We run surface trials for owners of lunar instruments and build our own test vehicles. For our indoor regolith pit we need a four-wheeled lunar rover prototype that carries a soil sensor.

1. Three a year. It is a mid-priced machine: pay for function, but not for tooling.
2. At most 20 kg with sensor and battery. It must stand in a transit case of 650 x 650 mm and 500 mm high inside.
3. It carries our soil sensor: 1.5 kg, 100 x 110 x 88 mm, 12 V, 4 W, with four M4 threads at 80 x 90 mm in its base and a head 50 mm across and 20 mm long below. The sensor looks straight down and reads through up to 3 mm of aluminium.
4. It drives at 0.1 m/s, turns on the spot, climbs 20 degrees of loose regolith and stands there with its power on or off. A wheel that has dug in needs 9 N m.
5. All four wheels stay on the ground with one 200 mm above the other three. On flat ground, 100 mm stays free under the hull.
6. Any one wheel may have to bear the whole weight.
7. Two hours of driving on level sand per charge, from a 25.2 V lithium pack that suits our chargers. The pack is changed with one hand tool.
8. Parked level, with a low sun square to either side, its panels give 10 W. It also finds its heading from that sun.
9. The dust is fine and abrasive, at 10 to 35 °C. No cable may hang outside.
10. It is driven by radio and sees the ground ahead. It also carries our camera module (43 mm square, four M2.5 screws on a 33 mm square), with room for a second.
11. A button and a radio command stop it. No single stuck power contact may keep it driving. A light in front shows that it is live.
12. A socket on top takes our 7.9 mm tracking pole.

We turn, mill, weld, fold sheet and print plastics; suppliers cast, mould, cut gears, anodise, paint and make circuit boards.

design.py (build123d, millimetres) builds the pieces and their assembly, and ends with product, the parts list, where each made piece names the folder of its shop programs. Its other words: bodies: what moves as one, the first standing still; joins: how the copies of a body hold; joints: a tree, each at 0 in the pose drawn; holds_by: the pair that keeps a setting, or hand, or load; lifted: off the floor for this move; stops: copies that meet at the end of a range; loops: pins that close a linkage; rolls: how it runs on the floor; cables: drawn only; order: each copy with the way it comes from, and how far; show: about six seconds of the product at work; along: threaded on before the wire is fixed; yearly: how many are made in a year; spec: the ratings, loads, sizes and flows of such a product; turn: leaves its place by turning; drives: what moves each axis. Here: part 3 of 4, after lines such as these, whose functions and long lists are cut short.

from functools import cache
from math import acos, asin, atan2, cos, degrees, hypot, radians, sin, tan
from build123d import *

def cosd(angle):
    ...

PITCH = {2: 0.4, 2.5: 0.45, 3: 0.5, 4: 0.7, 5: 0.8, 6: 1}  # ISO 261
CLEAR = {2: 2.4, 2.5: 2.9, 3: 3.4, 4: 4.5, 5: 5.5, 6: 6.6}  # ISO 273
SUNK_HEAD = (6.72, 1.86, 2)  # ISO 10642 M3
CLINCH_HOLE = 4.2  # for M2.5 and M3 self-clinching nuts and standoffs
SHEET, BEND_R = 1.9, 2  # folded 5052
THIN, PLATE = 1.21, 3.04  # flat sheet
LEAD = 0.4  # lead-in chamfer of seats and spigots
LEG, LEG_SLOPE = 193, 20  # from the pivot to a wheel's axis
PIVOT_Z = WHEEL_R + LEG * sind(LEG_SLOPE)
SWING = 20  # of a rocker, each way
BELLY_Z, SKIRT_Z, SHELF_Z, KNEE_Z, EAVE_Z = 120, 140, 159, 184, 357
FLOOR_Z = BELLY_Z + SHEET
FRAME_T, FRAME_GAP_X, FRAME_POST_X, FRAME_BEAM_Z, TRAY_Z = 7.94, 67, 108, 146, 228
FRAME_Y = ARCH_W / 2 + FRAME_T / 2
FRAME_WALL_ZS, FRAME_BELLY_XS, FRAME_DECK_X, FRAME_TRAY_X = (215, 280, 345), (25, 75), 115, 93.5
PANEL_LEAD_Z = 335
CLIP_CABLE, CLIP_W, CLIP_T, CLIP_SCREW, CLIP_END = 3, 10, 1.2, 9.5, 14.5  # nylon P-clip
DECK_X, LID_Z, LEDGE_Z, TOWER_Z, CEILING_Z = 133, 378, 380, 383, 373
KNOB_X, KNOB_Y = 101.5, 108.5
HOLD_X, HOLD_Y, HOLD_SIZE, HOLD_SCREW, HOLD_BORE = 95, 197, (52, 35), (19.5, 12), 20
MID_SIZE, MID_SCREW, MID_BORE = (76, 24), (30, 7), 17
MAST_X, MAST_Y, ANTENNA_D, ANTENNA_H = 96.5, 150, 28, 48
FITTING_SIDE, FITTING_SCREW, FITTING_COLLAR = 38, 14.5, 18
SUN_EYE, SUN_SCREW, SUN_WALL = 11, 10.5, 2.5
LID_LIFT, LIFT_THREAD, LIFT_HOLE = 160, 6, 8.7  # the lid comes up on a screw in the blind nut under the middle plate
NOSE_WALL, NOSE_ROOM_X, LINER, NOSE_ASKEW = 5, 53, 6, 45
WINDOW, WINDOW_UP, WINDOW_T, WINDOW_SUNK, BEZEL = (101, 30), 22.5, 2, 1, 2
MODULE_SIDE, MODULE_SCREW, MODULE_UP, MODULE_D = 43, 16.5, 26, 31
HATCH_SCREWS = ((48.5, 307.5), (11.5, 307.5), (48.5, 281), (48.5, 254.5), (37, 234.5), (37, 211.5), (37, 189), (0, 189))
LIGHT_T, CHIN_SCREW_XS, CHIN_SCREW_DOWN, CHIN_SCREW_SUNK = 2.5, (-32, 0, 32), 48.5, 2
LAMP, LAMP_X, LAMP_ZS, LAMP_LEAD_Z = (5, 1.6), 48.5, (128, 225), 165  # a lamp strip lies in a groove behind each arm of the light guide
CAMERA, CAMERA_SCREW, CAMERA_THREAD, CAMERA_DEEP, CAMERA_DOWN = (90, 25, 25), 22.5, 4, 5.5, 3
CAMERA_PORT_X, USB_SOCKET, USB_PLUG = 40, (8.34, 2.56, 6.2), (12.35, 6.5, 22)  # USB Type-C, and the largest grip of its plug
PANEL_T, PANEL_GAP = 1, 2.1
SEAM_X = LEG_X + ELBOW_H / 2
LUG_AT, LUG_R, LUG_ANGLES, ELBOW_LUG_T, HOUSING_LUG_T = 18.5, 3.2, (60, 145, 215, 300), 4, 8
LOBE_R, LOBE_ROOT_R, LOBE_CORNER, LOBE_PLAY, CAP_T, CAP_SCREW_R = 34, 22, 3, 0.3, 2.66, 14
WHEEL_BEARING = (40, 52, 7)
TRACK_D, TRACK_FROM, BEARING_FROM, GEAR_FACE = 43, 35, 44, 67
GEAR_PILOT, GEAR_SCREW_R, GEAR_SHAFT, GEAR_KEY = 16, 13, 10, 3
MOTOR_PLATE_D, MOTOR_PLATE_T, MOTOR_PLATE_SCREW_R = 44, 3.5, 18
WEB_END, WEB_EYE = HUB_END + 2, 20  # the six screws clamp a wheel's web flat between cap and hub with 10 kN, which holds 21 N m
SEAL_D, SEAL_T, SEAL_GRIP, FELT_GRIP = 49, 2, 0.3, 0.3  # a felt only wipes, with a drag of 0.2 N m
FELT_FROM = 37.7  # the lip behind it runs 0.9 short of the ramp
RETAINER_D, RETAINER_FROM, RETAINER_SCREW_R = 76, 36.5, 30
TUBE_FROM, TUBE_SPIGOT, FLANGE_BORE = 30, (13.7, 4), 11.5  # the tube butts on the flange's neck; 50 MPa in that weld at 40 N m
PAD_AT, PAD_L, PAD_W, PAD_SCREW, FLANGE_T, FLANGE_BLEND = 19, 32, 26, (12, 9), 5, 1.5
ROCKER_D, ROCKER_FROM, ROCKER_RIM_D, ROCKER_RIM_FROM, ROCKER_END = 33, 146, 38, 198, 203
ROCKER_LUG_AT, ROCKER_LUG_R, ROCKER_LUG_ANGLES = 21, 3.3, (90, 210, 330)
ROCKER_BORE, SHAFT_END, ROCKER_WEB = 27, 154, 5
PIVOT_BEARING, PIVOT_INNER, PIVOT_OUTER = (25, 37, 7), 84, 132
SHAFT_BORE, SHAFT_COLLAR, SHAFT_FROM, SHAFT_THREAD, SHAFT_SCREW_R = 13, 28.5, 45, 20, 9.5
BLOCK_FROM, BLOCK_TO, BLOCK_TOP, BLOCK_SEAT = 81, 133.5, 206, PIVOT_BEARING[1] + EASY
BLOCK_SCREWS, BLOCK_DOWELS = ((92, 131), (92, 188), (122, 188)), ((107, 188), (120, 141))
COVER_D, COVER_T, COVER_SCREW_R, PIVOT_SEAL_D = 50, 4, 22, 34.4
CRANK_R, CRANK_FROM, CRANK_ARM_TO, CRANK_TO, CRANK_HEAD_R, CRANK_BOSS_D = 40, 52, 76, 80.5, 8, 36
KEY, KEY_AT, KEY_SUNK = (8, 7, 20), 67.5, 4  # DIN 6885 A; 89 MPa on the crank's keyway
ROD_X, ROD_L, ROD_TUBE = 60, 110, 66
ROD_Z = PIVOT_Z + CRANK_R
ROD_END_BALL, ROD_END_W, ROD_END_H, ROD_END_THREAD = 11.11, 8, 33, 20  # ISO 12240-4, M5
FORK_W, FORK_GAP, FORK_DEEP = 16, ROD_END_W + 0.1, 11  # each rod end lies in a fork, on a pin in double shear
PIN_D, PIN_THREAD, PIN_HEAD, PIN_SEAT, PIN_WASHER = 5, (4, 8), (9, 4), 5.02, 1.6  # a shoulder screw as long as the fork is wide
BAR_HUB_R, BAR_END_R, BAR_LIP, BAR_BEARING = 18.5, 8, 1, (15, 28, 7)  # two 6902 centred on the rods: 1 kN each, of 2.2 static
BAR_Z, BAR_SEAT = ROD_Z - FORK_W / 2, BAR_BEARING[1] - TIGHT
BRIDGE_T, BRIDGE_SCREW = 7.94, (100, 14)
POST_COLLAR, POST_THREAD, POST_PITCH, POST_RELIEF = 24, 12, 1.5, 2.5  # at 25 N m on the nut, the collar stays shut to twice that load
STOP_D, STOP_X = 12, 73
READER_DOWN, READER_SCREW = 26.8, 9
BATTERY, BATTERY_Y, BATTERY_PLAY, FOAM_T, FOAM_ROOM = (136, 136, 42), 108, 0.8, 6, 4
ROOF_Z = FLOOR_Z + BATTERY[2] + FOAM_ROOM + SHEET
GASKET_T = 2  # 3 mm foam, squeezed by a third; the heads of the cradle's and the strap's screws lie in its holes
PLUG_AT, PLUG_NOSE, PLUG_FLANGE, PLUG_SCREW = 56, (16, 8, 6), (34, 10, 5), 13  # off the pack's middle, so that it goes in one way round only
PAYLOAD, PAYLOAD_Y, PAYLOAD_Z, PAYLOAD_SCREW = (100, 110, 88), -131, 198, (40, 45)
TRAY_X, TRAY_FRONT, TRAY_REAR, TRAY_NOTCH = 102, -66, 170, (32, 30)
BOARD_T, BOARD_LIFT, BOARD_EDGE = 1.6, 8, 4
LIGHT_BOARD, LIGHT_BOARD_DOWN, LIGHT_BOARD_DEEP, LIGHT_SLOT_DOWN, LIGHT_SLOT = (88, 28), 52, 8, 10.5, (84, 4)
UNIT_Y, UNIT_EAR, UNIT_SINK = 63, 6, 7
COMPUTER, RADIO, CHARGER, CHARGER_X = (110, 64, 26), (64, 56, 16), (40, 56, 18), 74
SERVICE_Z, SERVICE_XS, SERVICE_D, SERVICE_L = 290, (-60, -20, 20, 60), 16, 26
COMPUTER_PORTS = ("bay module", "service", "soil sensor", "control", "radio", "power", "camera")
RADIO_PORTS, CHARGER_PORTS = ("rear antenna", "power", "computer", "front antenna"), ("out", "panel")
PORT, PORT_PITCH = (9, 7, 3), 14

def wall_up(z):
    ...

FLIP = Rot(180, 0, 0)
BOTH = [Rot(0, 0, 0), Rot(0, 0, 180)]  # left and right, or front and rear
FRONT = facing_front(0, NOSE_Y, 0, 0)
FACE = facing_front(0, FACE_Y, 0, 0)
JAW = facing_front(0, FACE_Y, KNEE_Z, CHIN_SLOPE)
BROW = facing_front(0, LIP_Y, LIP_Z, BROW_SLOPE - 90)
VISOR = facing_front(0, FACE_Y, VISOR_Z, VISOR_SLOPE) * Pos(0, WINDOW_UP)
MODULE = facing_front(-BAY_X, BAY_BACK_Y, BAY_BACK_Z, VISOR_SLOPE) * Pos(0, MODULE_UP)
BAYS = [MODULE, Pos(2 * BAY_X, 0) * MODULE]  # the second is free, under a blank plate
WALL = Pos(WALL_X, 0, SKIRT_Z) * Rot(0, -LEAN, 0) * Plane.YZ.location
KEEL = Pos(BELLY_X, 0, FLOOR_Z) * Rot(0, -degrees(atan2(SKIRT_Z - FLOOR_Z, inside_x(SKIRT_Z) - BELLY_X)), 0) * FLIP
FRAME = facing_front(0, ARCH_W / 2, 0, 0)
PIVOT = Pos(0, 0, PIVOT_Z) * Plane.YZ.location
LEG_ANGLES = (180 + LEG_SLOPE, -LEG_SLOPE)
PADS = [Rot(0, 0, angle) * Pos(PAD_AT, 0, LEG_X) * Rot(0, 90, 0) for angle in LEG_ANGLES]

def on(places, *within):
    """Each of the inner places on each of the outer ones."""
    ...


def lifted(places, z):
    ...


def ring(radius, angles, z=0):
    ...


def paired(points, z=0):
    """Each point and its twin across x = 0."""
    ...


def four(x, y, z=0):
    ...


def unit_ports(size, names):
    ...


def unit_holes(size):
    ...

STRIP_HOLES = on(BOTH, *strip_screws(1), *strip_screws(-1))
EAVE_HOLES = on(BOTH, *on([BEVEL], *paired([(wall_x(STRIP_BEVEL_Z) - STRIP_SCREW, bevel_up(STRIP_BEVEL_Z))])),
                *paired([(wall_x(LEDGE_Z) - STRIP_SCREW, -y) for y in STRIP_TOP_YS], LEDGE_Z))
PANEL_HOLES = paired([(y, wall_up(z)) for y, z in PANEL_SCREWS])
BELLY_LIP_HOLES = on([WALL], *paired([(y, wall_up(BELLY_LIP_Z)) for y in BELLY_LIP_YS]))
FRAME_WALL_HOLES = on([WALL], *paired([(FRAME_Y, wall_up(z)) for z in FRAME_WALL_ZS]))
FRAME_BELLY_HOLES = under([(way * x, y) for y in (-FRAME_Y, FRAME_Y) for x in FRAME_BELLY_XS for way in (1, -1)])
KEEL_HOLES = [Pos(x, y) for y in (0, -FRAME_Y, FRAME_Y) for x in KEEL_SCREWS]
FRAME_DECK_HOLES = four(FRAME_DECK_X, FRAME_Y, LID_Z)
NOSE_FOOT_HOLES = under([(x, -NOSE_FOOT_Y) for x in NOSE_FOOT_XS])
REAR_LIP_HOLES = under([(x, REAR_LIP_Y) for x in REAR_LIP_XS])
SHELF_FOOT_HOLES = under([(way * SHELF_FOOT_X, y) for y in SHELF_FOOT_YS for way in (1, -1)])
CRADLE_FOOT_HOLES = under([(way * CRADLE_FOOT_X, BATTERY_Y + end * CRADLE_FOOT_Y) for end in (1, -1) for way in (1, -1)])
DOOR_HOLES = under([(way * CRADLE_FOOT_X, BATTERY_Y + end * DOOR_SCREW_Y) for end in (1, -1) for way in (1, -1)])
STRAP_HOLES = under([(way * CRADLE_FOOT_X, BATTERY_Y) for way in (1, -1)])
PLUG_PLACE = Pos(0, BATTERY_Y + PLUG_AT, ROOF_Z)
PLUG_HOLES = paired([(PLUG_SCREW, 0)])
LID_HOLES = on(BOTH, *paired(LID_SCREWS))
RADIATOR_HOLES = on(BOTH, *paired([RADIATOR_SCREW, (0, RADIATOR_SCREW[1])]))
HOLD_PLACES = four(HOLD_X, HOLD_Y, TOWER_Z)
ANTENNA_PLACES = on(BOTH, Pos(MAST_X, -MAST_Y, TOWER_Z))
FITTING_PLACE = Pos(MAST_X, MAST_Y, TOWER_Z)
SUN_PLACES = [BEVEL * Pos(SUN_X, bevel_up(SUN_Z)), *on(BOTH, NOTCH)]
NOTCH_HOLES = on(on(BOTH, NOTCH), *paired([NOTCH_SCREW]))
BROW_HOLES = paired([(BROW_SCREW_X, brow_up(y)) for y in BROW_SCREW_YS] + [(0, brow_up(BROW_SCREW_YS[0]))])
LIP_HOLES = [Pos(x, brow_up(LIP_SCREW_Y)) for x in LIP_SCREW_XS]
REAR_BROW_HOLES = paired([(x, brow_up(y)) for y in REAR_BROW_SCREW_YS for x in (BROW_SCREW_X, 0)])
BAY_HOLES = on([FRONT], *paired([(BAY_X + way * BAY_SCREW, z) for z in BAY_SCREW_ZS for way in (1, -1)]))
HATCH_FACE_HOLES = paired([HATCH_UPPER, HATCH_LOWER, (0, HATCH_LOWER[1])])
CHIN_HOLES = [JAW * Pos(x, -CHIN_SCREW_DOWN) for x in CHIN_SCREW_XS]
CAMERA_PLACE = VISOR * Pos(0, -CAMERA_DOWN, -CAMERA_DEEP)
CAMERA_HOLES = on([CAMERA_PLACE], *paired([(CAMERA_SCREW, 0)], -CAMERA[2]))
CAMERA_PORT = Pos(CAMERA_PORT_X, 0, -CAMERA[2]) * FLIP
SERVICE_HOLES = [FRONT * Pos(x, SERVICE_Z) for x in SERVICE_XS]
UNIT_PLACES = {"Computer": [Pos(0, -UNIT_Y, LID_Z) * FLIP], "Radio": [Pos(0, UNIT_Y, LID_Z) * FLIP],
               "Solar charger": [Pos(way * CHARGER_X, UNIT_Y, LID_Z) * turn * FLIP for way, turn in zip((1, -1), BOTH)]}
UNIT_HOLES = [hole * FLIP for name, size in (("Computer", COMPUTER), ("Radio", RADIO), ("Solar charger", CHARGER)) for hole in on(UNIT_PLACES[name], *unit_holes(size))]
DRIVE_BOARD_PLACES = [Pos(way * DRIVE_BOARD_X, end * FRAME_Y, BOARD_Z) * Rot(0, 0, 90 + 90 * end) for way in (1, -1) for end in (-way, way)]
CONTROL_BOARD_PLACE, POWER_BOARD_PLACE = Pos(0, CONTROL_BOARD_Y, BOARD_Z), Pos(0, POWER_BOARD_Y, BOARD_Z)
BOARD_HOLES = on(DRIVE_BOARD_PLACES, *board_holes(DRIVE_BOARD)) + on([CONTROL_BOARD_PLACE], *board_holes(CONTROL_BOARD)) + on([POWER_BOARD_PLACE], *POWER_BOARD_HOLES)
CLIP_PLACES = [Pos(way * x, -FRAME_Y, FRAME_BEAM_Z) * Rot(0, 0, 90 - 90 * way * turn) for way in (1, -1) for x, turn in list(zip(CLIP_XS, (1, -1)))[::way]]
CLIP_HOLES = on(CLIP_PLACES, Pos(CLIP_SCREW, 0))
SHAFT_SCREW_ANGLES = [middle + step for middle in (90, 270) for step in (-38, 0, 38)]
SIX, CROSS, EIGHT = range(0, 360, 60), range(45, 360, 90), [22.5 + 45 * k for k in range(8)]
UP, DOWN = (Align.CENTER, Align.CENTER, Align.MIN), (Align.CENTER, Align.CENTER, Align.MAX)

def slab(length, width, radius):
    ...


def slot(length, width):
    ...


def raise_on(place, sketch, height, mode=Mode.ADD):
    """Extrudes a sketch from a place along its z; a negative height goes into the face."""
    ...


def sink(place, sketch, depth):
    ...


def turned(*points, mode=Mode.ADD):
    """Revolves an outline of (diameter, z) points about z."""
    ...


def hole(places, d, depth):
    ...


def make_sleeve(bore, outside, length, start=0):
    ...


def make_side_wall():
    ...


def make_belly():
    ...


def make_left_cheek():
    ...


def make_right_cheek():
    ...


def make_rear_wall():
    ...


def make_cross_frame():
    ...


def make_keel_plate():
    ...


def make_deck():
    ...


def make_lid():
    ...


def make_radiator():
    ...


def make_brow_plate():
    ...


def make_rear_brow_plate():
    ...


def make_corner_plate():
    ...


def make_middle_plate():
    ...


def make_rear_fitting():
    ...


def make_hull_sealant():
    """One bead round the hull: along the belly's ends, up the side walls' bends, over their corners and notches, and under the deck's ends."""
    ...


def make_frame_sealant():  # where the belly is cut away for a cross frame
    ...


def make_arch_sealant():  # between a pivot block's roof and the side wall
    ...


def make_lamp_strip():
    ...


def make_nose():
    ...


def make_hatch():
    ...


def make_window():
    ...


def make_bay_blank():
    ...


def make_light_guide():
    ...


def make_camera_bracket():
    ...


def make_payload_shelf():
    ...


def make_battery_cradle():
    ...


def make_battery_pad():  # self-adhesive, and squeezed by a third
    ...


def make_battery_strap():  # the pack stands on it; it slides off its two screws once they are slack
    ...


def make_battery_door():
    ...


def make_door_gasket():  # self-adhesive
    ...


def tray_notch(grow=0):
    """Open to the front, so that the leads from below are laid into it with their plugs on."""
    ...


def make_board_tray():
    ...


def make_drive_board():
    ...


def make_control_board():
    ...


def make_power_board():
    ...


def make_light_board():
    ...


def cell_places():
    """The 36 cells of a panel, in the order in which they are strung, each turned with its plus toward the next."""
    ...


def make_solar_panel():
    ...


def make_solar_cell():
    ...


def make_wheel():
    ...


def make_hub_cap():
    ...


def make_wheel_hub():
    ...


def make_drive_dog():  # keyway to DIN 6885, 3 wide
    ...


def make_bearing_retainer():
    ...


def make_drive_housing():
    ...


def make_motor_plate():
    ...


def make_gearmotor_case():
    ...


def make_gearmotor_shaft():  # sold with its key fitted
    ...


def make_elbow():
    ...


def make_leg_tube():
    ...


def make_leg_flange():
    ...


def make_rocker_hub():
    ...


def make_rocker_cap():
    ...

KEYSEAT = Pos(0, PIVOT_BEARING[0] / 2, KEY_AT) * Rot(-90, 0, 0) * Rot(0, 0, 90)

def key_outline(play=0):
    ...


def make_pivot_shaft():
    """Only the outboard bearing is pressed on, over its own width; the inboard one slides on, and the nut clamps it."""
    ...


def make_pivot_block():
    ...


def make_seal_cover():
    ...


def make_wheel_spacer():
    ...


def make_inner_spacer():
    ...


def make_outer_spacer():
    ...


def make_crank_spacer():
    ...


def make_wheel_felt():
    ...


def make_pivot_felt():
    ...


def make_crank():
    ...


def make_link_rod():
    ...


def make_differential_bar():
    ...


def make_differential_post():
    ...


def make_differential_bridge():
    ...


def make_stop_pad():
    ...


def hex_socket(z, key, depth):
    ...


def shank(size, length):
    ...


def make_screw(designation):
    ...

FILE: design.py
def make_nut(size, flats, high, collar=0):
    with BuildPart() as nut:
        with BuildSketch():
            RegularPolygon(flats / 2, 6, major_radius=False)
        extrude(amount=high)
        if collar:
            Cylinder(0.47 * flats, high + collar, align=UP)
        hole([Pos(0, 0, high + collar)], size, high + collar)
    return nut.part


def make_shaft_nut():  # DIN 981 KM4
    with BuildPart() as nut:
        turned((SHAFT_THREAD, 0), (26, 0), (32, 1.7), (32, 6), (SHAFT_THREAD, 6))
        with PolarLocations(16, 4):
            Box(4, 4, 6, align=UP, mode=Mode.SUBTRACT)
    return nut.part


def make_clinch_nut(size=3):
    with BuildPart() as nut:
        turned((size, -0.9), (CLINCH_HOLE, -0.9), (CLINCH_HOLE, 0), (6.3, 0), (6.3, 1.5), (size, 1.5))
    return nut.part


def make_lifting_nut():
    with BuildPart() as nut:
        turned((LIFT_THREAD, -1.4), (LIFT_HOLE, -1.4), (LIFT_HOLE, 0), (11, 0), (11, 9), (9, 10), (0, 10), (0, 8), (LIFT_THREAD, 8))
    return nut.part


def make_pin():
    (size, length), (head, high) = PIN_THREAD, PIN_HEAD
    with BuildPart() as pin:
        turned(*shank(size, FORK_W + length), (size, -FORK_W - 2), (3, -FORK_W - 2), (3, -FORK_W), (PIN_D - 0.3, -FORK_W), (PIN_D - 0.01, 0.15 - FORK_W), (PIN_D - 0.01, 0),
               (head, 0), (head, high - LEAD), (head - 2 * LEAD, high), (0, high))
        hex_socket(high, 2.5, 2)
    return pin.part


def make_dowel(d, length):
    with BuildPart() as dowel:
        turned((0, 0), (0.8 * d, 0), (d, 0.1 * d), (d, length - 0.1 * d), (0.8 * d, length), (0, length))
    return dowel.part


def make_key():
    with BuildPart() as key:
        raise_on(Pos(), key_outline(0.02), KEY[1])
    return key.part


def bearing_ring(size, outer):
    bore, outside, wide = size
    circle, ball = (bore + outside) / 2, (outside - bore) / 4
    d0, d1 = (circle + 0.6 * ball, outside) if outer else (bore, circle - 0.6 * ball)
    with BuildPart() as race:
        with BuildSketch(Plane.XZ) as section:
            with Locations(((d0 + d1) / 4, wide / 2)):
                Rectangle((d1 - d0) / 2, wide)
            chamfer(section.vertices(), 0.04 * wide)
            with Locations((circle / 2, wide / 2)):
                Circle(0.51 * ball, mode=Mode.SUBTRACT)
            if outer:  # its two seals
                with Locations((circle / 2 + 0.05, wide / 2)), GridLocations(0, 0.8 * wide, 1, 2):
                    Rectangle(0.6 * ball, 0.06 * wide)
        revolve(axis=Axis.Z)
    return race.part


def bearing_balls(size, count):
    bore, outside, wide = size
    circle, ball = (bore + outside) / 2, (outside - bore) / 4
    with BuildPart() as balls:
        turned(*((circle + way * 0.35 * ball, wide / 2 + up * ball) for way, up in ((-1, -0.2), (1, -0.2), (1, 0.6), (-1, 0.6))))
        with Locations(*ring(circle / 2, [360 * k / count for k in range(count)], wide / 2)):
            Sphere(ball / 2)
    return balls.part


def make_lip_seal(shaft, bore):
    lip, rim = shaft - SEAL_GRIP, bore + SEAL_GRIP / 2
    with BuildPart() as seal:
        turned((lip, 0), (shaft + 1, 0), (shaft + 1.8, 1.2), (bore - 1.8, 1.2), (bore - 1.2, 0), (rim, 0), (rim, SEAL_T), (shaft + 0.8, SEAL_T), (lip, 0.6))
    return seal.part

def make_rod_end_body():
    with BuildPart() as body:
        Cylinder(9, 6, rotation=(90, 0, 0))
        fillet(body.edges().filter_by(GeomType.CIRCLE), 0.9)
        turned((0, -7.3), (5.8, -7.3), (5.6, -9.8), (5, ROD_END_THREAD - ROD_END_H), (5, 0.8 - ROD_END_H), (3.9, -ROD_END_H), (0, -ROD_END_H))
        Sphere(ROD_END_BALL / 2 + 0.03, mode=Mode.SUBTRACT)
    return body.part


def make_rod_end_ball():
    with BuildPart() as ball:
        Sphere(ROD_END_BALL / 2)
        Box(ROD_END_BALL + 1, ROD_END_W, ROD_END_BALL + 1, mode=Mode.INTERSECT)
        Cylinder(2.5, ROD_END_W, rotation=(90, 0, 0), mode=Mode.SUBTRACT)
    return ball.part


def make_angle_reader():
    with BuildPart() as reader:
        raise_on(Pos(), slab(25, 9, 1.5), 6)
        hole(paired([(READER_SCREW, 0)], 6), CLEAR[2.5], 6)
    return reader.part


def make_grommet(d, bore, cable):
    with BuildPart() as grommet:
        turned((bore, -1.5), (d + 3, -1.5), (d + 4, 0), (d, 0), (d, SHEET), (d + 4, SHEET), (d + 3, SHEET + 1.5), (bore, SHEET + 1.5))
        turned((cable, 0), (bore, 0), (bore, 0.5), (cable, 0.5))
    return grommet.part


def make_tray_grommet():
    with BuildPart() as strip:
        raise_on(Pos(0, 0, -1), tray_notch(3), SHEET + 2)
        raise_on(Pos(), tray_notch(3) - tray_notch(), SHEET, Mode.SUBTRACT)
        raise_on(Pos(0, 0, -1), tray_notch(-1), SHEET + 2, Mode.SUBTRACT)
        split(bisect_by=Plane.XZ, keep=Keep.BOTTOM)
    return strip.part


def make_lead_clip():
    loop, bend = (CLIP_CABLE + CLIP_T) / 2, 1 + CLIP_T / 2
    axis, upper = loop + CLIP_T / 2, 1.5 * CLIP_T + 0.2
    fall = degrees(asin((axis - upper - bend) / (loop + bend)))
    with BuildPart() as clip:
        with BuildLine(Plane.XZ) as path:
            Line((CLIP_END, CLIP_T / 2), (0, CLIP_T / 2))
            CenterArc((0, axis), loop, -90, -270 - fall)
            neck = CenterArc(((loop + bend) * cosd(fall), upper + bend), bend, 180 - fall, 90 + fall)
            Line(neck @ 1, (CLIP_END, upper))
        with BuildSketch(Plane(origin=(CLIP_END, 0, CLIP_T / 2), x_dir=(0, 1, 0), z_dir=(-1, 0, 0))):
            Rectangle(CLIP_W, CLIP_T)
        sweep(path=path.line)
        hole([Pos(CLIP_SCREW, 0, 3 * CLIP_T)], 4.4, 3 * CLIP_T)
        fillet(clip.edges().filter_by(Axis.Z).group_by(Axis.X)[-1], 0.4 * CLIP_W)
    return clip.part


def make_antenna():
    with BuildPart() as antenna:
        turned((0, -20), (6.3, -20), (6.3, -15), (12, -15), (12, 0), (ANTENNA_D, 0), (ANTENNA_D, ANTENNA_H), (0, ANTENNA_H))
        fillet(antenna.edges().group_by(Axis.Z)[-1], 1.5)
    return antenna.part


def make_sun_sensor():
    with BuildPart() as sensor:
        raise_on(Pos(), slab(26, 13, 3.4), -3)
        raise_on(Pos(), slab(SUN_EYE, SUN_EYE, 1.8), SUN_WALL - 0.8)
        raise_on(Pos(0, 0, -3), slab(12, 8, 1), -4)
        hole(paired([(SUN_SCREW, 0)]), 2, 3)
    return sensor.part


def make_bay_module():
    with BuildPart() as module:
        raise_on(Pos(), slab(MODULE_SIDE, MODULE_SIDE, 5), 3)
        Cylinder(MODULE_D / 2 - 1.5, 14, align=DOWN)
        hole([Pos(0, 0, 3)], MODULE_D, 1.5)
        hole(four(MODULE_SCREW, MODULE_SCREW, 3), CLEAR[2.5], 3)
    return module.part


def make_bay_lens():
    with BuildPart() as lens:
        turned((0, 1.5), (MODULE_D, 1.5), (MODULE_D, 2.8), (MODULE_D - 7, 2.8), (MODULE_D - 8, 2.3), (12, 3.2), (4, 3.4), (3, 3), (0, 3))
        hole(ring(MODULE_D / 2 - 2, range(0, 360, 30), 2.8), 1.4, 0.3)
    return lens.part


def make_depth_camera():
    with BuildPart() as camera:
        raise_on(Pos(), slab(*CAMERA[:2], 12), -CAMERA[2])
        hole([Pos(x, 0) for x in (-32.5, -17.5, 3, 32.5)], 9, 1.5)
        hole(on(paired([(CAMERA_SCREW, 0)], -CAMERA[2]), FLIP), 3, CAMERA_THREAD)
        sink(CAMERA_PORT, slot(*USB_SOCKET[:2]), USB_SOCKET[2])
    return camera.part


def make_unit(size, ports):
    """A cased electronic unit on a flange that leads its heat into the lid."""
    with BuildPart() as unit:
        raise_on(Pos(), slab(size[0] + 16, size[1], 3), UNIT_EAR)
        raise_on(Pos(), slab(size[0], size[1] - 2, 3), size[2])
        hole(lifted(unit_holes(size), UNIT_EAR), 3, UNIT_EAR)
        for place in unit_ports(size, ports).values():
            sink(place, slab(*PORT[:2], 1), PORT[2])
    return unit.part


def make_battery():
    with BuildPart() as pack:
        Box(*BATTERY, align=UP)
        fillet(pack.edges(), 4)
        sink(Pos(0, PLUG_AT, BATTERY[2]), slab(PLUG_NOSE[0] + 0.2, PLUG_NOSE[1] + 0.2, 2), PLUG_NOSE[2] + 0.5)
    return pack.part


def make_battery_plug():
    with BuildPart() as plug:
        raise_on(Pos(), slab(*PLUG_NOSE[:2], 2), -SHEET - FOAM_ROOM - PLUG_NOSE[2])
        chamfer(plug.edges().group_by(Axis.Z)[0], 1.5)
        raise_on(Pos(), slab(*PLUG_FLANGE[:2], 3), PLUG_FLANGE[2])
        raise_on(Pos(), slab(PLUG_NOSE[0], PLUG_FLANGE[1], 2), 12)
        hole(lifted(PLUG_HOLES, PLUG_FLANGE[2]), 3, PLUG_FLANGE[2])
    return plug.part


def make_payload():
    with BuildPart() as sensor:
        raise_on(Pos(), slab(*PAYLOAD[:2], 6), PAYLOAD[2])
        chamfer(sensor.edges().group_by(Axis.Z)[-1], 2)
        Cylinder(25, 20, align=DOWN)
        hole(on(four(*PAYLOAD_SCREW), FLIP), 4, 10)
    return sensor.part


def make_panel_unit():
    """The body of a 16 mm switch or socket."""
    with BuildPart() as body:
        turned((0, -SERVICE_L), (13, -SERVICE_L), (13, -14), (SERVICE_D, -14), (SERVICE_D, 0), (19, 0), (19, 1.5), (18, 2.5), (12, 2.5), (12, -4), (13.5, -4),
               (13.5, -6), (0, -6))
    return body.part


def make_panel_core(high):
    """Its button or its contact insert."""
    with BuildPart() as core:
        turned((0, -6), (13.5, -6), (13.5, -4), (12, -4), (12, high - 0.5), (11, high), (0, high))
    return core.part


def make_stop_button():
    """Its stem sits in the switch like the other buttons; its mushroom head stands clear of the bezel."""
    with BuildPart() as button:
        turned((0, -6), (13.5, -6), (13.5, -4), (12, -4), (12, 8), (28, 8), (30, 9), (30, 13), (26, 16), (0, 16))
    return button.part


# ---------------------------------------------------------------- where the copies stand
HERE = [Pos()]
PIVOTS, WALLS, FRAMES = on(BOTH, PIVOT), on(BOTH, WALL), on(BOTH, FRAME)
LEGS = on(PIVOTS, *PADS)  # left front, left rear, right rear, right front
AXLES = on(PIVOTS, *(Rot(0, 0, angle) * Pos(LEG, 0, SEAM_X) * Rot(0, 0, 180) for angle in LEG_ANGLES))
HUBS = on(PIVOTS, *ring(LEG, LEG_ANGLES, SEAM_X))
PANELS = lifted(WALLS, PANEL_GAP)
RODS = [Pos(way * ROD_X, 0, ROD_Z) * Rot(-90, 0, 0) for way in (1, -1)]
ROD_ENDS = on(RODS, Rot(0, 0, 90) * FLIP, Pos(0, 0, ROD_L))
POST = Pos(0, ROD_L, BAR_Z)
STOPS = on(FRAMES, *on(paired([(STOP_X, PIVOT_Z + CRANK_R * cosd(SWING))]), FLIP))
READERS = on(PIVOTS, Pos(0, -READER_DOWN, BLOCK_FROM) * FLIP)
SERVICE = on([BOTH[1]], *SERVICE_HOLES)
LID_TOP = LID_Z + PLATE
WHEEL_BEARINGS = on(HUBS, Pos(0, 0, BEARING_FROM), Pos(0, 0, GEAR_FACE - WHEEL_BEARING[2]))
PIVOT_BEARINGS = on(PIVOTS, Pos(0, 0, PIVOT_INNER), Pos(0, 0, PIVOT_OUTER - PIVOT_BEARING[2]))
BAR_BEARINGS = on([POST], Pos(0, 0, BAR_LIP + BAR_BEARING[2]), Pos(0, 0, BAR_LIP))
CRANK_PINS, BAR_PINS = on(PIVOTS, Pos(0, CRANK_R, CRANK_FROM + FORK_W)), paired([(ROD_X, ROD_L)], BAR_Z + FORK_W)
BRIDGE_TOP = BLOCK_TOP + BRIDGE_T


def behind(places, depth):
    """For a nut on the far side of what a screw passes through."""
    return on(places, Pos(0, 0, -depth) * FLIP)


AT = {
    "Belly": HERE, "Side wall": BOTH, "Cross frame": FRAMES, "Rear wall": BOTH[1:], "Left cheek": HERE, "Right cheek": HERE, "Nose": [Rot(0, 0, -NOSE_ASKEW)], "Deck": HERE,
    "Lid": [Pos(0, 0, LID_Z)], "Radiator": [Pos(0, 0, LID_TOP)], "Brow plate": [BROW], "Rear brow plate": [BOTH[1] * BROW],
    "Corner plate": HOLD_PLACES, "Middle plate": [Pos(0, 0, LID_TOP)], "Rear fitting": [FITTING_PLACE], "Keel plate": on(BOTH, KEEL),
    "Hatch": [FACE], "Window": [VISOR * Pos(0, 0, -WINDOW_T - WINDOW_SUNK)], "Light guide": HERE, "Lamp strip": paired([(LAMP_X, 0)]),
    "Light board": [JAW * Pos(0, -LIGHT_BOARD_DOWN, -LIGHT_BOARD_DEEP - BOARD_T)],
    "Camera bracket": HERE, "Depth camera": [CAMERA_PLACE], "Bay module": [MODULE], "Bay module lens": [MODULE], "Bay blank": BAYS[1:],
    "Sun sensor": lifted(SUN_PLACES, -SUN_WALL), "Antenna": ANTENNA_PLACES, "Antenna nut": behind(ANTENNA_PLACES, TOWER_Z - CEILING_Z),
    "Solar panel": PANELS, "Solar cell": on(lifted(PANELS, PANEL_T), *cell_places()),
    "Panel grommet": on(WALLS, Pos(0, wall_up(PANEL_LEAD_Z), -SHEET)), "Tray grommet": [Pos(0, TRAY_FRONT, TRAY_Z)],
    "Battery": [Pos(0, BATTERY_Y, FLOOR_Z)], "Battery pad": [Pos(0, BATTERY_Y, ROOF_Z - SHEET - FOAM_T)], "Battery cradle": HERE, "Battery door": HERE, "Door gasket": HERE,
    "Battery plug": [PLUG_PLACE], "Battery strap": [Pos(0, BATTERY_Y, BELLY_Z)],
    "Payload shelf": HERE, "Soil sensor": [Pos(0, PAYLOAD_Y, PAYLOAD_Z)], "Board tray": HERE,
    "Drive board": DRIVE_BOARD_PLACES, "Control board": [CONTROL_BOARD_PLACE], "Power board": [POWER_BOARD_PLACE], **UNIT_PLACES,
    "Main switch": SERVICE[:1], "Main switch button": SERVICE[:1], "Stop switch": SERVICE[1:2], "Stop switch button": SERVICE[1:2],
    "Charge socket": SERVICE[2:3], "Charge socket insert": SERVICE[2:3], "Service socket": SERVICE[3:], "Service socket insert": SERVICE[3:],
    "Panel unit nut": behind(SERVICE, SHEET), "Lead clip": CLIP_PLACES, "Hull sealant": HERE, "Frame sealant": BOTH, "Arch sealant": BOTH,
    # pivots and differential
    "Pivot block": BOTH, "Pivot shaft": PIVOTS, "Seal cover": PIVOTS,
    "Pivot bearing outer ring": PIVOT_BEARINGS, "Pivot bearing inner ring": PIVOT_BEARINGS, "Pivot bearing balls": PIVOT_BEARINGS,
    "Inner spacer": lifted(PIVOTS, PIVOT_INNER + PIVOT_BEARING[2]), "Outer spacer": lifted(PIVOTS, PIVOT_INNER + PIVOT_BEARING[2]),
    "Pivot felt": lifted(PIVOTS, PIVOT_OUTER + SEAL_T + 0.3), "Pivot lip seal": lifted(PIVOTS, PIVOT_OUTER + 0.3),
    "Crank spacer": lifted(PIVOTS, CRANK_TO), "Crank": PIVOTS, "Crank key": on(PIVOTS, KEYSEAT * Pos(0, 0, -KEY_SUNK)),
    "Shaft nut": on(lifted(PIVOTS, CRANK_FROM), Pos(0, 0, -6)), "Angle ring": lifted(PIVOTS, CRANK_ARM_TO), "Angle reader": READERS, "Stop pad": STOPS,
    "Block dowel": lifted(on(FRAMES, *paired(BLOCK_DOWELS)) + paired([(BRIDGE_SCREW[0], 0)], BLOCK_TOP), -7),
    "Link rod": lifted(RODS, (ROD_L - ROD_TUBE) / 2), "Rod end": ROD_ENDS, "Rod end ball": ROD_ENDS, "Jam nut": lifted(ROD_ENDS, (ROD_TUBE - ROD_L) / 2),
    "Differential bridge": [Pos(0, 0, BLOCK_TOP)], "Differential post": [POST], "Differential bar": [POST],
    "Crank pin": CRANK_PINS, "Bar pin": BAR_PINS, "Pin washer": behind(CRANK_PINS + BAR_PINS, FORK_W), "Pin nut": behind(CRANK_PINS + BAR_PINS, FORK_W + PIN_WASHER),
    "Bar bearing outer ring": BAR_BEARINGS, "Bar bearing inner ring": BAR_BEARINGS, "Bar bearing balls": BAR_BEARINGS,
    "Post washer": [Pos(0, ROD_L, BRIDGE_TOP)], "Post nut": [Pos(0, ROD_L, BRIDGE_TOP + 2.5)], "Bar washer": on(BAR_BEARINGS[1:], FLIP),
    # rockers, drives and wheels
    "Rocker hub": PIVOTS, "Rocker cap": lifted(PIVOTS, ROCKER_END), "Leg flange": LEGS, "Leg tube": lifted(LEGS, TUBE_FROM), "Elbow": AXLES,
    "Drive housing": AXLES, "Gearmotor": AXLES, "Gearmotor shaft": HUBS, "Motor plate": lifted(AXLES, GEAR_FACE),
    "Wheel bearing outer ring": WHEEL_BEARINGS, "Wheel bearing inner ring": WHEEL_BEARINGS, "Wheel bearing balls": WHEEL_BEARINGS,
    "Wheel spacer": lifted(HUBS, BEARING_FROM + WHEEL_BEARING[2]), "Bearing retainer": HUBS,
    "Wheel felt": lifted(HUBS, FELT_FROM), "Wheel lip seal": on(lifted(HUBS, FELT_FROM + 2 * SEAL_T), FLIP),
    "Drive dog": HUBS, "Wheel hub": HUBS, "Wheel": HUBS, "Hub cap": lifted(HUBS, WEB_END),
    # pressed and melted in
    "Belly clinch nut": behind(REAR_LIP_HOLES, SHEET) + behind(on(BOTH, *BELLY_LIP_HOLES), 2 * SHEET),
    "Cheek clinch nut": behind(STRIP_HOLES[:len(STRIP_HOLES) // 2], SHEET), "Rear clinch nut": behind(STRIP_HOLES[len(STRIP_HOLES) // 2:], SHEET),
    "Cradle clinch nut": behind(CRADLE_FOOT_HOLES + DOOR_HOLES + STRAP_HOLES, 2 * SHEET), "Bracket clinch nut": behind(on([FRONT], *HATCH_FACE_HOLES[:2]), SHEET),
    "Shelf clinch nut": behind(SHELF_FOOT_HOLES, 2 * SHEET) + behind(on([FRONT], *HATCH_FACE_HOLES[2:]), SHEET),
    "Lid clinch nut": on(four(*MID_SCREW, LID_Z), FLIP), "Radiator clinch nut": on(lifted(RADIATOR_HOLES, LID_Z), FLIP), "Lifting nut": [Pos(0, 0, LID_Z) * FLIP],
    "Panel standoff": lifted(on(WALLS, *PANEL_HOLES), -SHEET), "Board standoff": lifted(BOARD_HOLES, -BOARD_LIFT),
    "Nose insert M3": lifted(BAY_HOLES + NOSE_FOOT_HOLES, -SHEET), "Nose insert M2.5": on([BROW], *LIP_HOLES) + on(BAYS, *four(MODULE_SCREW, MODULE_SCREW)),
    "Light board nut": behind(CHIN_HOLES, LIGHT_BOARD_DEEP + BOARD_T),
}

# Every screw that goes into metal gets medium thread locker.
SCREWS = {
    "Strip screw": ("ISO7380 M3x6", lifted(STRIP_HOLES, SHEET)),
    "Eave screw": ("ISO7380 M3x8", lifted(EAVE_HOLES, SHEET)),
    "Belly lip screw": ("ISO7380 M3x6", on(BOTH, *BELLY_LIP_HOLES)),
    "Wall screw": ("ISO7380 M3x8", on(BOTH, *FRAME_WALL_HOLES)),
    "Keel screw": ("ISO7380 M4x10", FRAME_BELLY_HOLES),
    "Keel plate screw": ("ISO7380 M3x6", lifted(on(on(BOTH, KEEL), *KEEL_HOLES), SHEET)),
    "Deck screw": ("ISO4762 M4x20", lifted(FRAME_DECK_HOLES, -9)),
    "Nose foot screw": ("ISO7380 M3x6", NOSE_FOOT_HOLES),
    "Rear lip screw": ("ISO7380 M3x6", lifted(REAR_LIP_HOLES, SHEET)),
    "Shelf screw": ("ISO7380 M3x6", SHELF_FOOT_HOLES),
    "Cradle screw": ("ISO7380 M3x6", CRADLE_FOOT_HOLES),
    "Plug screw": ("ISO7380 M3x6", behind(on([PLUG_PLACE], *PLUG_HOLES), SHEET)),
    "Strap screw": ("ISO7380 M3x8", STRAP_HOLES),
    "Door screw": ("ISO7380 M3x10", lifted(DOOR_HOLES, GASKET_T + SHEET)),
    "Payload screw": ("ISO7380 M4x10", on([Pos(0, PAYLOAD_Y, PAYLOAD_Z - SHEET) * FLIP], *four(*PAYLOAD_SCREW))),
    "Tray screw": ("ISO7380 M3x8", four(FRAME_TRAY_X, FRAME_Y, TRAY_Z + SHEET)),
    "Clip screw": ("ISO7380 M4x8", lifted(CLIP_HOLES, 2 * CLIP_T + 0.2)),
    "Board screw": ("ISO7380 M3x6", lifted(BOARD_HOLES, BOARD_T)),
    "Unit screw": ("ISO10642 M3x8", lifted(UNIT_HOLES, PLATE - (UNIT_SINK - SUNK_HEAD[0]) / 2)),
    "Lid screw": ("ISO7380 M2.5x8", lifted(LID_HOLES, LID_TOP)),
    "Radiator screw": ("ISO7380 M2.5x8", lifted(RADIATOR_HOLES, LID_TOP + THIN)),
    "Radiator corner screw": ("ISO4762 M4x10", four(KNOB_X, KNOB_Y, LID_TOP + THIN)),
    "Plate screw": ("ISO4762 M3x10", on(HOLD_PLACES, *four(*HOLD_SCREW, PLATE)) + four(*MID_SCREW, LID_TOP + PLATE) + on([FITTING_PLACE], *four(FITTING_SCREW, FITTING_SCREW, PLATE))),
    "Brow screw": ("ISO7380 M2.5x6", lifted(on([BROW], *BROW_HOLES, *LIP_HOLES) + on([BOTH[1] * BROW], *REAR_BROW_HOLES), THIN)),
    "Sun sensor screw": ("ISO4762 M2x5", on(SUN_PLACES, *paired([(SUN_SCREW, 0)]))),
    "Notch screw": ("ISO7380 M2.5x5", NOTCH_HOLES),
    "Bay screw": ("ISO7380 M3x6", BAY_HOLES),
    "Module screw": ("ISO4762 M2.5x6", on([MODULE], *four(MODULE_SCREW, MODULE_SCREW, 3)) + on(BAYS[1:], *four(MODULE_SCREW, MODULE_SCREW, THIN))),
    "Hatch rim screw": ("ISO4762 M2.5x6", on([FACE], *paired(HATCH_SCREWS, -2.6))),
    "Hatch screw": ("ISO7380 M3x12", on([FACE], *HATCH_FACE_HOLES)),
    "Chin screw": ("ISO7380 M2.5x10", lifted(CHIN_HOLES, -CHIN_SCREW_SUNK)),
    "Camera screw": ("ISO4762 M3x5", behind(CAMERA_HOLES, SHEET)),
    "Panel screw": ("ISO4762 M3x5", on(lifted(PANELS, PANEL_T), *PANEL_HOLES)),
    "Block screw": ("ISO4762 M4x16", on(FRAMES, *paired(BLOCK_SCREWS, FRAME_T))),
    "Bridge screw": ("ISO4762 M4x16", four(*BRIDGE_SCREW, BRIDGE_TOP)),
    "Cover screw": ("ISO7380 M3x10", on(PIVOTS, *ring(COVER_SCREW_R, CROSS, BLOCK_TO + COVER_T))),
    "Reader screw": ("ISO4762 M2.5x10", on(READERS, *paired([(READER_SCREW, 0)], 6))),
    "Stop screw": ("ISO7380 M3x10", lifted(STOPS, 3)),
    "Bar screw": ("ISO7380 M6x10", lifted(AT["Bar washer"], 1.6)),
    "Rocker screw": ("ISO4762 M3x10", on(PIVOTS, *ring(SHAFT_SCREW_R, SHAFT_SCREW_ANGLES, SHAFT_END + ROCKER_WEB))),
    "Rocker cap screw": ("ISO4762 M2.5x8", on(PIVOTS, *ring(ROCKER_LUG_AT, ROCKER_LUG_ANGLES, ROCKER_END + PLATE))),
    "Leg screw": ("ISO4762 M3x10", on(LEGS, *four(*PAD_SCREW, FLANGE_T))),
    "Elbow screw": ("ISO4762 M2.5x10", on(AXLES, *on(ring(LUG_AT, LUG_ANGLES, -ELBOW_LUG_T), FLIP))),
    "Gearhead screw": ("ISO10642 M3x8", on(AXLES, *ring(GEAR_SCREW_R, range(0, 360, 90), GEAR_FACE + MOTOR_PLATE_T))),
    "Motor plate screw": ("ISO4762 M2x6", on(AXLES, *ring(MOTOR_PLATE_SCREW_R, EIGHT, GEAR_FACE + MOTOR_PLATE_T - 2))),
    "Retainer screw": ("ISO7380 M3x10", on(HUBS, *on(ring(RETAINER_SCREW_R, SIX, RETAINER_FROM), FLIP))),
    "Hub cap screw": ("ISO4762 M3x10", on(HUBS, *ring(CAP_SCREW_R, SIX, WEB_END + CAP_T))),
}
AT |= {name: places for name, (_, places) in SCREWS.items()}


def placed(name, piece):
    return [place * piece for place in AT[name]]


def screws(name):
    return placed(name, make_screw(SCREWS[name][0]))


if __name__ == "__main__":
    assembly = Compound(children=[
        *placed("Belly", make_belly()),  # Belly
        *placed("Side wall", make_side_wall()),  # Side wall
        *placed("Cross frame", make_cross_frame()),  # Cross frame
        *placed("Keel plate", make_keel_plate()),  # Keel plate
        *placed("Rear wall", make_rear_wall()),  # Rear wall
        *placed("Left cheek", make_left_cheek()),  # Left cheek
        *placed("Right cheek", make_right_cheek()),  # Right cheek
        *placed("Nose", make_nose()),  # Nose
        *placed("Deck", make_deck()),  # Deck
        *placed("Lid", make_lid()),  # Lid
        *placed("Radiator", make_radiator()),  # Radiator
        *placed("Brow plate", make_brow_plate()),  # Brow plate
        *placed("Rear brow plate", make_rear_brow_plate()),  # Rear brow plate
        *placed("Corner plate", make_corner_plate()),  # Corner plate
        *placed("Middle plate", make_middle_plate()),  # Middle plate
        *placed("Rear fitting", make_rear_fitting()),  # Rear fitting
        *placed("Hatch", make_hatch()),  # Hatch
        *placed("Window", make_window()),  # Window
        *placed("Light guide", make_light_guide()),  # Light guide
        *placed("Lamp strip", make_lamp_strip()),  # Lamp strip
        *placed("Light board", make_light_board()),  # Light board
        *placed("Camera bracket", make_camera_bracket()),  # Camera bracket
        *placed("Depth camera", make_depth_camera()),  # Depth camera
        *placed("Bay module", make_bay_module()),  # Bay module
        *placed("Bay module lens", make_bay_lens()),  # Bay module lens
        *placed("Bay blank", make_bay_blank()),  # Bay blank
        *placed("Sun sensor", make_sun_sensor()),  # Sun sensor
        *placed("Antenna", make_antenna()),  # Antenna
        *placed("Antenna nut", make_nut(12, 15, 2.5)),  # Antenna nut
        *placed("Solar panel", make_solar_panel()),  # Solar panel
        *placed("Solar cell", make_solar_cell()),  # Solar cell
        *placed("Panel grommet", make_grommet(10, 7, cable=4)),  # Panel grommet
        *placed("Tray grommet", make_tray_grommet()),  # Tray grommet
        *placed("Lead clip", make_lead_clip()),  # Lead clip
        *placed("Hull sealant", make_hull_sealant()),  # Hull sealant
        *placed("Frame sealant", make_frame_sealant()),  # Frame sealant
        *placed("Arch sealant", make_arch_sealant()),  # Arch sealant
        *placed("Battery", make_battery()),  # Battery
        *placed("Battery pad", make_battery_pad()),  # Battery pad
        *placed("Battery cradle", make_battery_cradle()),  # Battery cradle
        *placed("Battery plug", make_battery_plug()),  # Battery plug
        *placed("Battery strap", make_battery_strap()),  # Battery strap
        *placed("Battery door", make_battery_door()),  # Battery door
        *placed("Door gasket", make_door_gasket()),  # Door gasket
        *placed("Payload shelf", make_payload_shelf()),  # Payload shelf
        *placed("Soil sensor", make_payload()),  # Soil sensor
        *placed("Board tray", make_board_tray()),  # Board tray
        *placed("Drive board", make_drive_board()),  # Drive board
        *placed("Control board", make_control_board()),  # Control board
        *placed("Power board", make_power_board()),  # Power board
        *placed("Computer", make_unit(COMPUTER, COMPUTER_PORTS)),  # Computer
        *placed("Radio", make_unit(RADIO, RADIO_PORTS)),  # Radio
        *placed("Solar charger", make_unit(CHARGER, CHARGER_PORTS)),  # Solar charger
        *placed("Main switch", make_panel_unit()),  # Main switch
        *placed("Main switch button", make_panel_core(4)),  # Main switch button
        *placed("Stop switch", make_panel_unit()),  # Stop switch
        *placed("Stop switch button", make_stop_button()),  # Stop switch button
        *placed("Charge socket", make_panel_unit()),  # Charge socket
        *placed("Charge socket insert", make_panel_core(0)),  # Charge socket insert
        *placed("Service socket", make_panel_unit()),  # Service socket
        *placed("Service socket insert", make_panel_core(0)),  # Service socket insert
        *placed("Panel unit nut", make_nut(SERVICE_D, 19, 2.5)),  # Panel unit nut
        *placed("Pivot block", make_pivot_block()),  # Pivot block
        *placed("Pivot shaft", make_pivot_shaft()),  # Pivot shaft
        *placed("Seal cover", make_seal_cover()),  # Seal cover
        *placed("Pivot bearing outer ring", bearing_ring(PIVOT_BEARING, outer=True)),  # Pivot bearing outer ring

        *placed("Pivot bearing inner ring", bearing_ring(PIVOT_BEARING, outer=False)),  # Pivot bearing inner ring
        *placed("Pivot bearing balls", bearing_balls(PIVOT_BEARING, 16)),  # Pivot bearing balls
        *placed("Inner spacer", make_inner_spacer()),  # Inner spacer
        *placed("Outer spacer", make_outer_spacer()),  # Outer spacer
        *placed("Pivot felt", make_pivot_felt()),  # Pivot felt
        *placed("Pivot lip seal", make_lip_seal(SHAFT_COLLAR, PIVOT_SEAL_D)),  # Pivot lip seal
        *placed("Crank spacer", make_crank_spacer()),  # Crank spacer
        *placed("Crank", make_crank()),  # Crank
        *placed("Crank key", make_key()),  # Crank key
        *placed("Shaft nut", make_shaft_nut()),  # Shaft nut
        *placed("Angle ring", make_sleeve(CRANK_BOSS_D + 0.06, 42, 4)),  # Angle ring
        *placed("Angle reader", make_angle_reader()),  # Angle reader
        *placed("Stop pad", make_stop_pad()),  # Stop pad
        *placed("Block dowel", make_dowel(4, 12)),  # Block dowel
        *placed("Link rod", make_link_rod()),  # Link rod
        *placed("Rod end", make_rod_end_body()),  # Rod end
        *placed("Rod end ball", make_rod_end_ball()),  # Rod end ball
        *placed("Jam nut", make_nut(5, 8, 2.5)),  # Jam nut
        *placed("Differential bridge", make_differential_bridge()),  # Differential bridge
        *placed("Differential post", make_differential_post()),  # Differential post
        *placed("Differential bar", make_differential_bar()),  # Differential bar
        *placed("Crank pin", make_pin()),  # Crank pin
        *placed("Bar pin", make_pin()),  # Bar pin
        *placed("Pin washer", make_sleeve(4.3, 12, PIN_WASHER)),  # Pin washer
        *placed("Pin nut", make_nut(4, 7, 3.2, 1.8)),  # Pin nut
        *placed("Bar bearing outer ring", bearing_ring(BAR_BEARING, outer=True)),  # Bar bearing outer ring
        *placed("Bar bearing inner ring", bearing_ring(BAR_BEARING, outer=False)),  # Bar bearing inner ring
        *placed("Bar bearing balls", bearing_balls(BAR_BEARING, 12)),  # Bar bearing balls
        *placed("Post washer", make_sleeve(13, 24, 2.5)),  # Post washer
        *placed("Post nut", make_nut(POST_THREAD, 18, 6)),  # Post nut
        *placed("Bar washer", make_sleeve(6.4, 18, 1.6)),  # Bar washer
        *placed("Rocker hub", make_rocker_hub()),  # Rocker hub
        *placed("Rocker cap", make_rocker_cap()),  # Rocker cap
        *placed("Leg flange", make_leg_flange()),  # Leg flange
        *placed("Leg tube", make_leg_tube()),  # Leg tube
        *placed("Elbow", make_elbow()),  # Elbow
        *placed("Drive housing", make_drive_housing()),  # Drive housing
        *placed("Gearmotor", make_gearmotor_case()),  # Gearmotor
        *placed("Gearmotor shaft", make_gearmotor_shaft()),  # Gearmotor shaft
        *placed("Motor plate", make_motor_plate()),  # Motor plate
        *placed("Wheel bearing outer ring", bearing_ring(WHEEL_BEARING, outer=True)),  # Wheel bearing outer ring
        *placed("Wheel bearing inner ring", bearing_ring(WHEEL_BEARING, outer=False)),  # Wheel bearing inner ring
        *placed("Wheel bearing balls", bearing_balls(WHEEL_BEARING, 20)),  # Wheel bearing balls
        *placed("Wheel spacer", make_wheel_spacer()),  # Wheel spacer
        *placed("Bearing retainer", make_bearing_retainer()),  # Bearing retainer
        *placed("Wheel felt", make_wheel_felt()),  # Wheel felt
        *placed("Wheel lip seal", make_lip_seal(TRACK_D, SEAL_D)),  # Wheel lip seal
        *placed("Drive dog", make_drive_dog()),  # Drive dog
        *placed("Wheel hub", make_wheel_hub()),  # Wheel hub
        *placed("Wheel", make_wheel()),  # Wheel
        *placed("Hub cap", make_hub_cap()),  # Hub cap
        *placed("Belly clinch nut", make_clinch_nut()),  # Belly clinch nut
        *placed("Cheek clinch nut", make_clinch_nut()),  # Cheek clinch nut
        *placed("Rear clinch nut", make_clinch_nut()),  # Rear clinch nut
        *placed("Cradle clinch nut", make_clinch_nut()),  # Cradle clinch nut
        *placed("Bracket clinch nut", make_clinch_nut()),  # Bracket clinch nut
        *placed("Shelf clinch nut", make_clinch_nut()),  # Shelf clinch nut
        *placed("Lid clinch nut", make_clinch_nut()),  # Lid clinch nut
        *placed("Radiator clinch nut", make_clinch_nut(2.5)),  # Radiator clinch nut
        *placed("Lifting nut", make_lifting_nut()),  # Lifting nut
        *placed("Panel standoff", make_sleeve(3, CLINCH_HOLE, SHEET + PANEL_GAP)),  # Panel standoff
        *placed("Board standoff", make_sleeve(3, CLINCH_HOLE, BOARD_LIFT)),  # Board standoff
        *placed("Nose insert M3", make_sleeve(3, 4, 4, -4)),  # Nose insert M3
        *placed("Nose insert M2.5", make_sleeve(2.5, 3.5, 4, -4)),  # Nose insert M2.5
        *placed("Light board nut", make_nut(2.5, 5, 2)),  # Light board nut
        *screws("Strip screw"),  # Strip screw
        *screws("Eave screw"),  # Eave screw
        *screws("Belly lip screw"),  # Belly lip screw
        *screws("Wall screw"),  # Wall screw
        *screws("Keel screw"),  # Keel screw
        *screws("Keel plate screw"),  # Keel plate screw
        *screws("Deck screw"),  # Deck screw
        *screws("Nose foot screw"),  # Nose foot screw
        *screws("Rear lip screw"),  # Rear lip screw
        *screws("Shelf screw"),  # Shelf screw
        *screws("Cradle screw"),  # Cradle screw
        *screws("Plug screw"),  # Plug screw
        *screws("Strap screw"),  # Strap screw
        *screws("Door screw"),  # Door screw
        *screws("Payload screw"),  # Payload screw
        *screws("Tray screw"),  # Tray screw
        *screws("Clip screw"),  # Clip screw
        *screws("Board screw"),  # Board screw
        *screws("Unit screw"),  # Unit screw
        *screws("Lid screw"),  # Lid screw
        *screws("Radiator screw"),  # Radiator screw
        *screws("Radiator corner screw"),  # Radiator corner screw
        *screws("Plate screw"),  # Plate screw
        *screws("Brow screw"),  # Brow screw
        *screws("Sun sensor screw"),  # Sun sensor screw
        *screws("Notch screw"),  # Notch screw
        *screws("Bay screw"),  # Bay screw
        *screws("Module screw"),  # Module screw
        *screws("Hatch rim screw"),  # Hatch rim screw
        *screws("Hatch screw"),  # Hatch screw
        *screws("Chin screw"),  # Chin screw
        *screws("Camera screw"),  # Camera screw
        *screws("Panel screw"),  # Panel screw
        *screws("Block screw"),  # Block screw
        *screws("Bridge screw"),  # Bridge screw
        *screws("Cover screw"),  # Cover screw
        *screws("Reader screw"),  # Reader screw
        *screws("Stop screw"),  # Stop screw
        *screws("Bar screw"),  # Bar screw
        *screws("Rocker screw"),  # Rocker screw
        *screws("Rocker cap screw"),  # Rocker cap screw
        *screws("Leg screw"),  # Leg screw
        *screws("Elbow screw"),  # Elbow screw
        *screws("Gearhead screw"),  # Gearhead screw
        *screws("Motor plate screw"),  # Motor plate screw
        *screws("Retainer screw"),  # Retainer screw
        *screws("Hub cap screw"),  # Hub cap screw
    ])


# ---------------------------------------------------------------- the product
def copies(name, share=0, of=1):
    """The names of a piece's copies, or of one of several equal shares of them."""
    count = len(AT[name]) // of
    return [f"{name}-{k + 1}" for k in range(share * count, (share + 1) * count)]


def shares(names, share, of):
    return [copy for name in names for copy in copies(name, share, of)]


def place_of(copy):
    name, _, number = copy.rpartition("-")
    return AT[name][int(number) - 1]


def axis_of(place, way=1):
    return [round(way * v, 6) for v in Plane(place).z_dir]


def point(place, x=0, y=0, z=0):
    return [round(v, 3) for v in (place * Pos(x, y, z)).position]


def fit(what, way=1, travel=30):
    """Steps that bring copies in along their own z, those that come the same way in one step."""
    steps = {}
    for copy in copies(what) if isinstance(what, str) else what:
        steps.setdefault(tuple(axis_of(place_of(copy), way)), []).append(copy)
    return [{"put": names, "from": list(direction), "travel": travel} for direction, names in steps.items()]


def put(names, direction=None, travel=60):
    return [{"put": [names] if isinstance(names, str) else names, **({"from": direction, "travel": travel} if direction else {})}]


def group(name, *steps):
    return [{"group": name, "steps": sum(steps, [])}]


def bearing(kind, number):
    return [f"{kind} bearing {part}-{number}" for part in ("outer ring", "inner ring", "balls")]


def joined(names, hosts, kind):
    """Joins equal shares of the copies to each of the hosts in turn."""
    names = copies(names) if isinstance(names, str) else names
    hosts = copies(hosts) if isinstance(hosts, str) else hosts
    return [[copy, hosts[k * len(hosts) // len(names)], kind] for k, copy in enumerate(names)]


def thread(size, start, end, male=False, pitch=None):
    return {"male": male, "d": size, "pitch": pitch or PITCH[size], "from": list(start), "to": list(end)}


def threads_at(places, size, depth):
    return [thread(size, point(place), point(place, z=-depth)) for place in places]


def made(name, material, finish, **more):
    return {name: {"folder": name.lower().replace(" ", "_"), "material": material, "finish": finish, **more}}


def bought(name, designation, finish=None, material=None, grams=None, **more):
    given = {"finish": finish, "material": material, "grams": grams}
    return {name: {"bought": designation, **{key: value for key, value in given.items() if value}, **more}}


def bought_bearing(kind, size, grams):
    designation = "thin section bearing {} x {} x {}, radial, C3, sealed 2RS".format(*size)
    return {**bought(f"{kind} bearing outer ring", designation, "ground steel", "bearing steel", round(0.47 * grams, 1)),
            **bought(f"{kind} bearing inner ring", designation, "ground steel", "bearing steel", round(0.42 * grams, 1)),
            **bought(f"{kind} bearing balls", designation, "brass", "steel balls in a brass cage", round(0.11 * grams, 1))}


def bought_unit(name, designation, finish, grams, size):
    return bought(name, designation, finish, "aluminium", grams, threads=threads_at(on(unit_holes(size), FLIP), 3, UNIT_EAR))


def bought_panel_unit(name, core, designation, finish, grams=2):
    return {**bought(name, designation, "stainless steel", "stainless steel", 16, threads=[thread(SERVICE_D, (0, 0, 0), (0, 0, -14), True, 1)]),
            **bought(f"{name} {core}", designation, finish, "PA6", grams)}


GOLD, GOLD_PAINT, BRONZE, GREY = "#b39660 anodised aluminium", "#b8914c paint", "#857c6c anodised aluminium", "#9b9a9c anodised aluminium"
AL_SHEET, AL_BAR, AL_HARD, STAINLESS = "aluminium 5052-H32", "aluminium 6061-T6", "aluminium 7075-T6", "stainless steel 303"
GEARMOTOR = "brushless planetary gear motor 32 mm, 24 V 25 W, 326 to 1, 2.5 N m, 10 N m peak, with Hall sensors and encoder, 5 V, open collector"
ROD_END, ANGLE_SENSOR = "rod end M5, male, right-hand, bore 5, PTFE-lined, 4.2 kN", "magnetic encoder ring and reader 42, bore 36, air gap 1 to 2, absolute 14 bit, 3.3 V"
PIN = "shoulder screw 5 x 16, M4, alloy steel 12.9"
BAY_MODULE = "time-of-flight camera module 43 x 43, USB, 5 V 2 W"
UPWARD, DOWNWARD, AHEAD, ASTERN = [0, 0, 1], [0, 0, -1], [0, -1, 0], [0, 1, 0]
OUTWARD = ([1, 0, 0], [-1, 0, 0])
SIDE_NAMES, WHEEL_NAMES = ("left", "right"), ("left front", "left rear", "right rear", "right front")

pieces = {}
for name in ("Belly", "Side wall", "Rear wall", "Left cheek", "Right cheek", "Lid", "Brow plate", "Rear brow plate", "Battery door", "Keel plate"):
    pieces |= made(name, AL_SHEET, GOLD)
for name in ("Camera bracket", "Payload shelf", "Battery cradle", "Battery strap", "Board tray", "Corner plate", "Middle plate", "Bay blank"):
    pieces |= made(name, AL_SHEET, GREY)
for name in ("Deck", "Cross frame", "Pivot block", "Seal cover"):
    pieces |= made(name, AL_BAR, GOLD)
for name in ("Leg tube", "Leg flange", "Elbow", "Rocker cap"):
    pieces |= made(name, AL_BAR, BRONZE)
for name in ("Rocker hub", "Drive housing", "Motor plate", "Bearing retainer", "Wheel hub"):
    pieces |= made(name, AL_HARD, BRONZE)
for name in ("Wheel spacer", "Inner spacer", "Outer spacer", "Crank spacer", "Link rod", "Differential bridge"):
    pieces |= made(name, AL_BAR, "aluminium")
for name in ("Crank", "Differential bar"):
    pieces |= made(name, AL_HARD, GREY)
for name in ("Pivot shaft", "Differential post"):
    pieces |= made(name, STAINLESS, "stainless steel")
for name in ("Drive board", "Control board", "Power board", "Light board"):
    pieces |= made(name, "FR4", "green plastic")
for name in ("Belly", "Cheek", "Rear", "Cradle", "Bracket", "Shelf", "Lid"):
    pieces |= bought(f"{name} clinch nut", "CLINCH M3", "stainless steel")
for name in ("Crank pin", "Bar pin"):
    pieces |= bought(name, PIN, "blackened steel", "alloy steel 12.9", 5, threads=[thread(PIN_THREAD[0], (0, 0, -FORK_W - PIN_THREAD[1]), (0, 0, -FORK_W - 2), True)])
for name, grams in (("Hull", 37), ("Frame", 2.8), ("Arch", 0.6)):
    pieces |= bought(f"{name} sealant", "polyurethane seam sealant, beige, from a cartridge", "#b39660 rubber", "rubber", grams)
for name, (designation, _) in SCREWS.items():
    pieces |= bought(name, designation, "stainless steel")
pieces |= {
    **made("Radiator", AL_SHEET, "white paint"), **made("Hatch", AL_BAR, GREY), **made("Rear fitting", AL_BAR, "#77777a anodised aluminium"),
    **made("Hub cap", AL_HARD, "#766f68 anodised aluminium"), **made("Wheel", AL_HARD, "#7b7974 anodised aluminium"), **made("Nose", "PA12", GOLD_PAINT),
    **made("Light guide", "resin", "#4f55a0 plastic"), **made("Window", "acrylic", "#0d0909 plastic"),  # translucent blue, and smoked clear
    **made("Solar panel", "FR4", "#a9956f plastic"), **made("Drive dog", "alloy steel 42CrMo4", "nickel"),  # its keyway takes 238 MPa at 10 N m
    **made("Stop pad", "acetal (POM)", "black plastic"), **made("Battery pad", "foam", "black foam"), **made("Door gasket", "foam", "black foam"),
    **made("Wheel felt", "felt", "grey felt"), **made("Pivot felt", "felt", "grey felt"),
    **bought("Solar cell", "silicon solar cell 37 x 63, back contacts, under cover glass, 0.55 V 0.8 A", "#545487 plastic", "glass", 2.2),
    **bought("Gearmotor", GEARMOTOR, "blackened steel", "steel", 280, threads=threads_at(ring(GEAR_SCREW_R, range(0, 360, 90), GEAR_FACE), 3, 6)),
    **bought("Gearmotor shaft", GEARMOTOR, "ground steel", "steel", 14),
    **bought_bearing("Wheel", WHEEL_BEARING, 32), **bought_bearing("Pivot", PIVOT_BEARING, 21), **bought_bearing("Bar", BAR_BEARING, 16),
    # The lip seals are machined to order by a seal maker; no stock size is so slim.
    **bought("Wheel lip seal", "spring-loaded PTFE lip seal 43 x 49 x 2", "white plastic", "PTFE", 1.5, flexible=True),
    **bought("Pivot lip seal", "spring-loaded PTFE lip seal 28.5 x 34.4 x 2", "white plastic", "PTFE", 1, flexible=True),
    **bought("Rod end", ROD_END, "zinc steel", "zinc steel", 9.2, threads=[thread(5, (0, 0, -ROD_END_H), (0, 0, ROD_END_THREAD - ROD_END_H), True)]),
    **bought("Rod end ball", ROD_END, "chrome", "bearing steel", 3.8),
    **bought("Angle ring", ANGLE_SENSOR, "black plastic", "ferrite on steel", 10), **bought("Angle reader", ANGLE_SENSOR, "black plastic", "PA6", 4),
    **bought("Shaft nut", "shaft lock nut DIN981 KM4, M20 x 1, with a locking patch", "steel", "steel", 19, threads=[thread(SHAFT_THREAD, (0, 0, 0), (0, 0, 6), pitch=1)]),
    **bought("Crank key", "parallel key DIN6885 A 8 x 7 x 20, steel C45", "steel", "steel C45", 8),
    **bought("Block dowel", "ISO2338 4x12"), **bought("Jam nut", "ISO4035 M5"), **bought("Light board nut", "ISO4032 M2.5"),
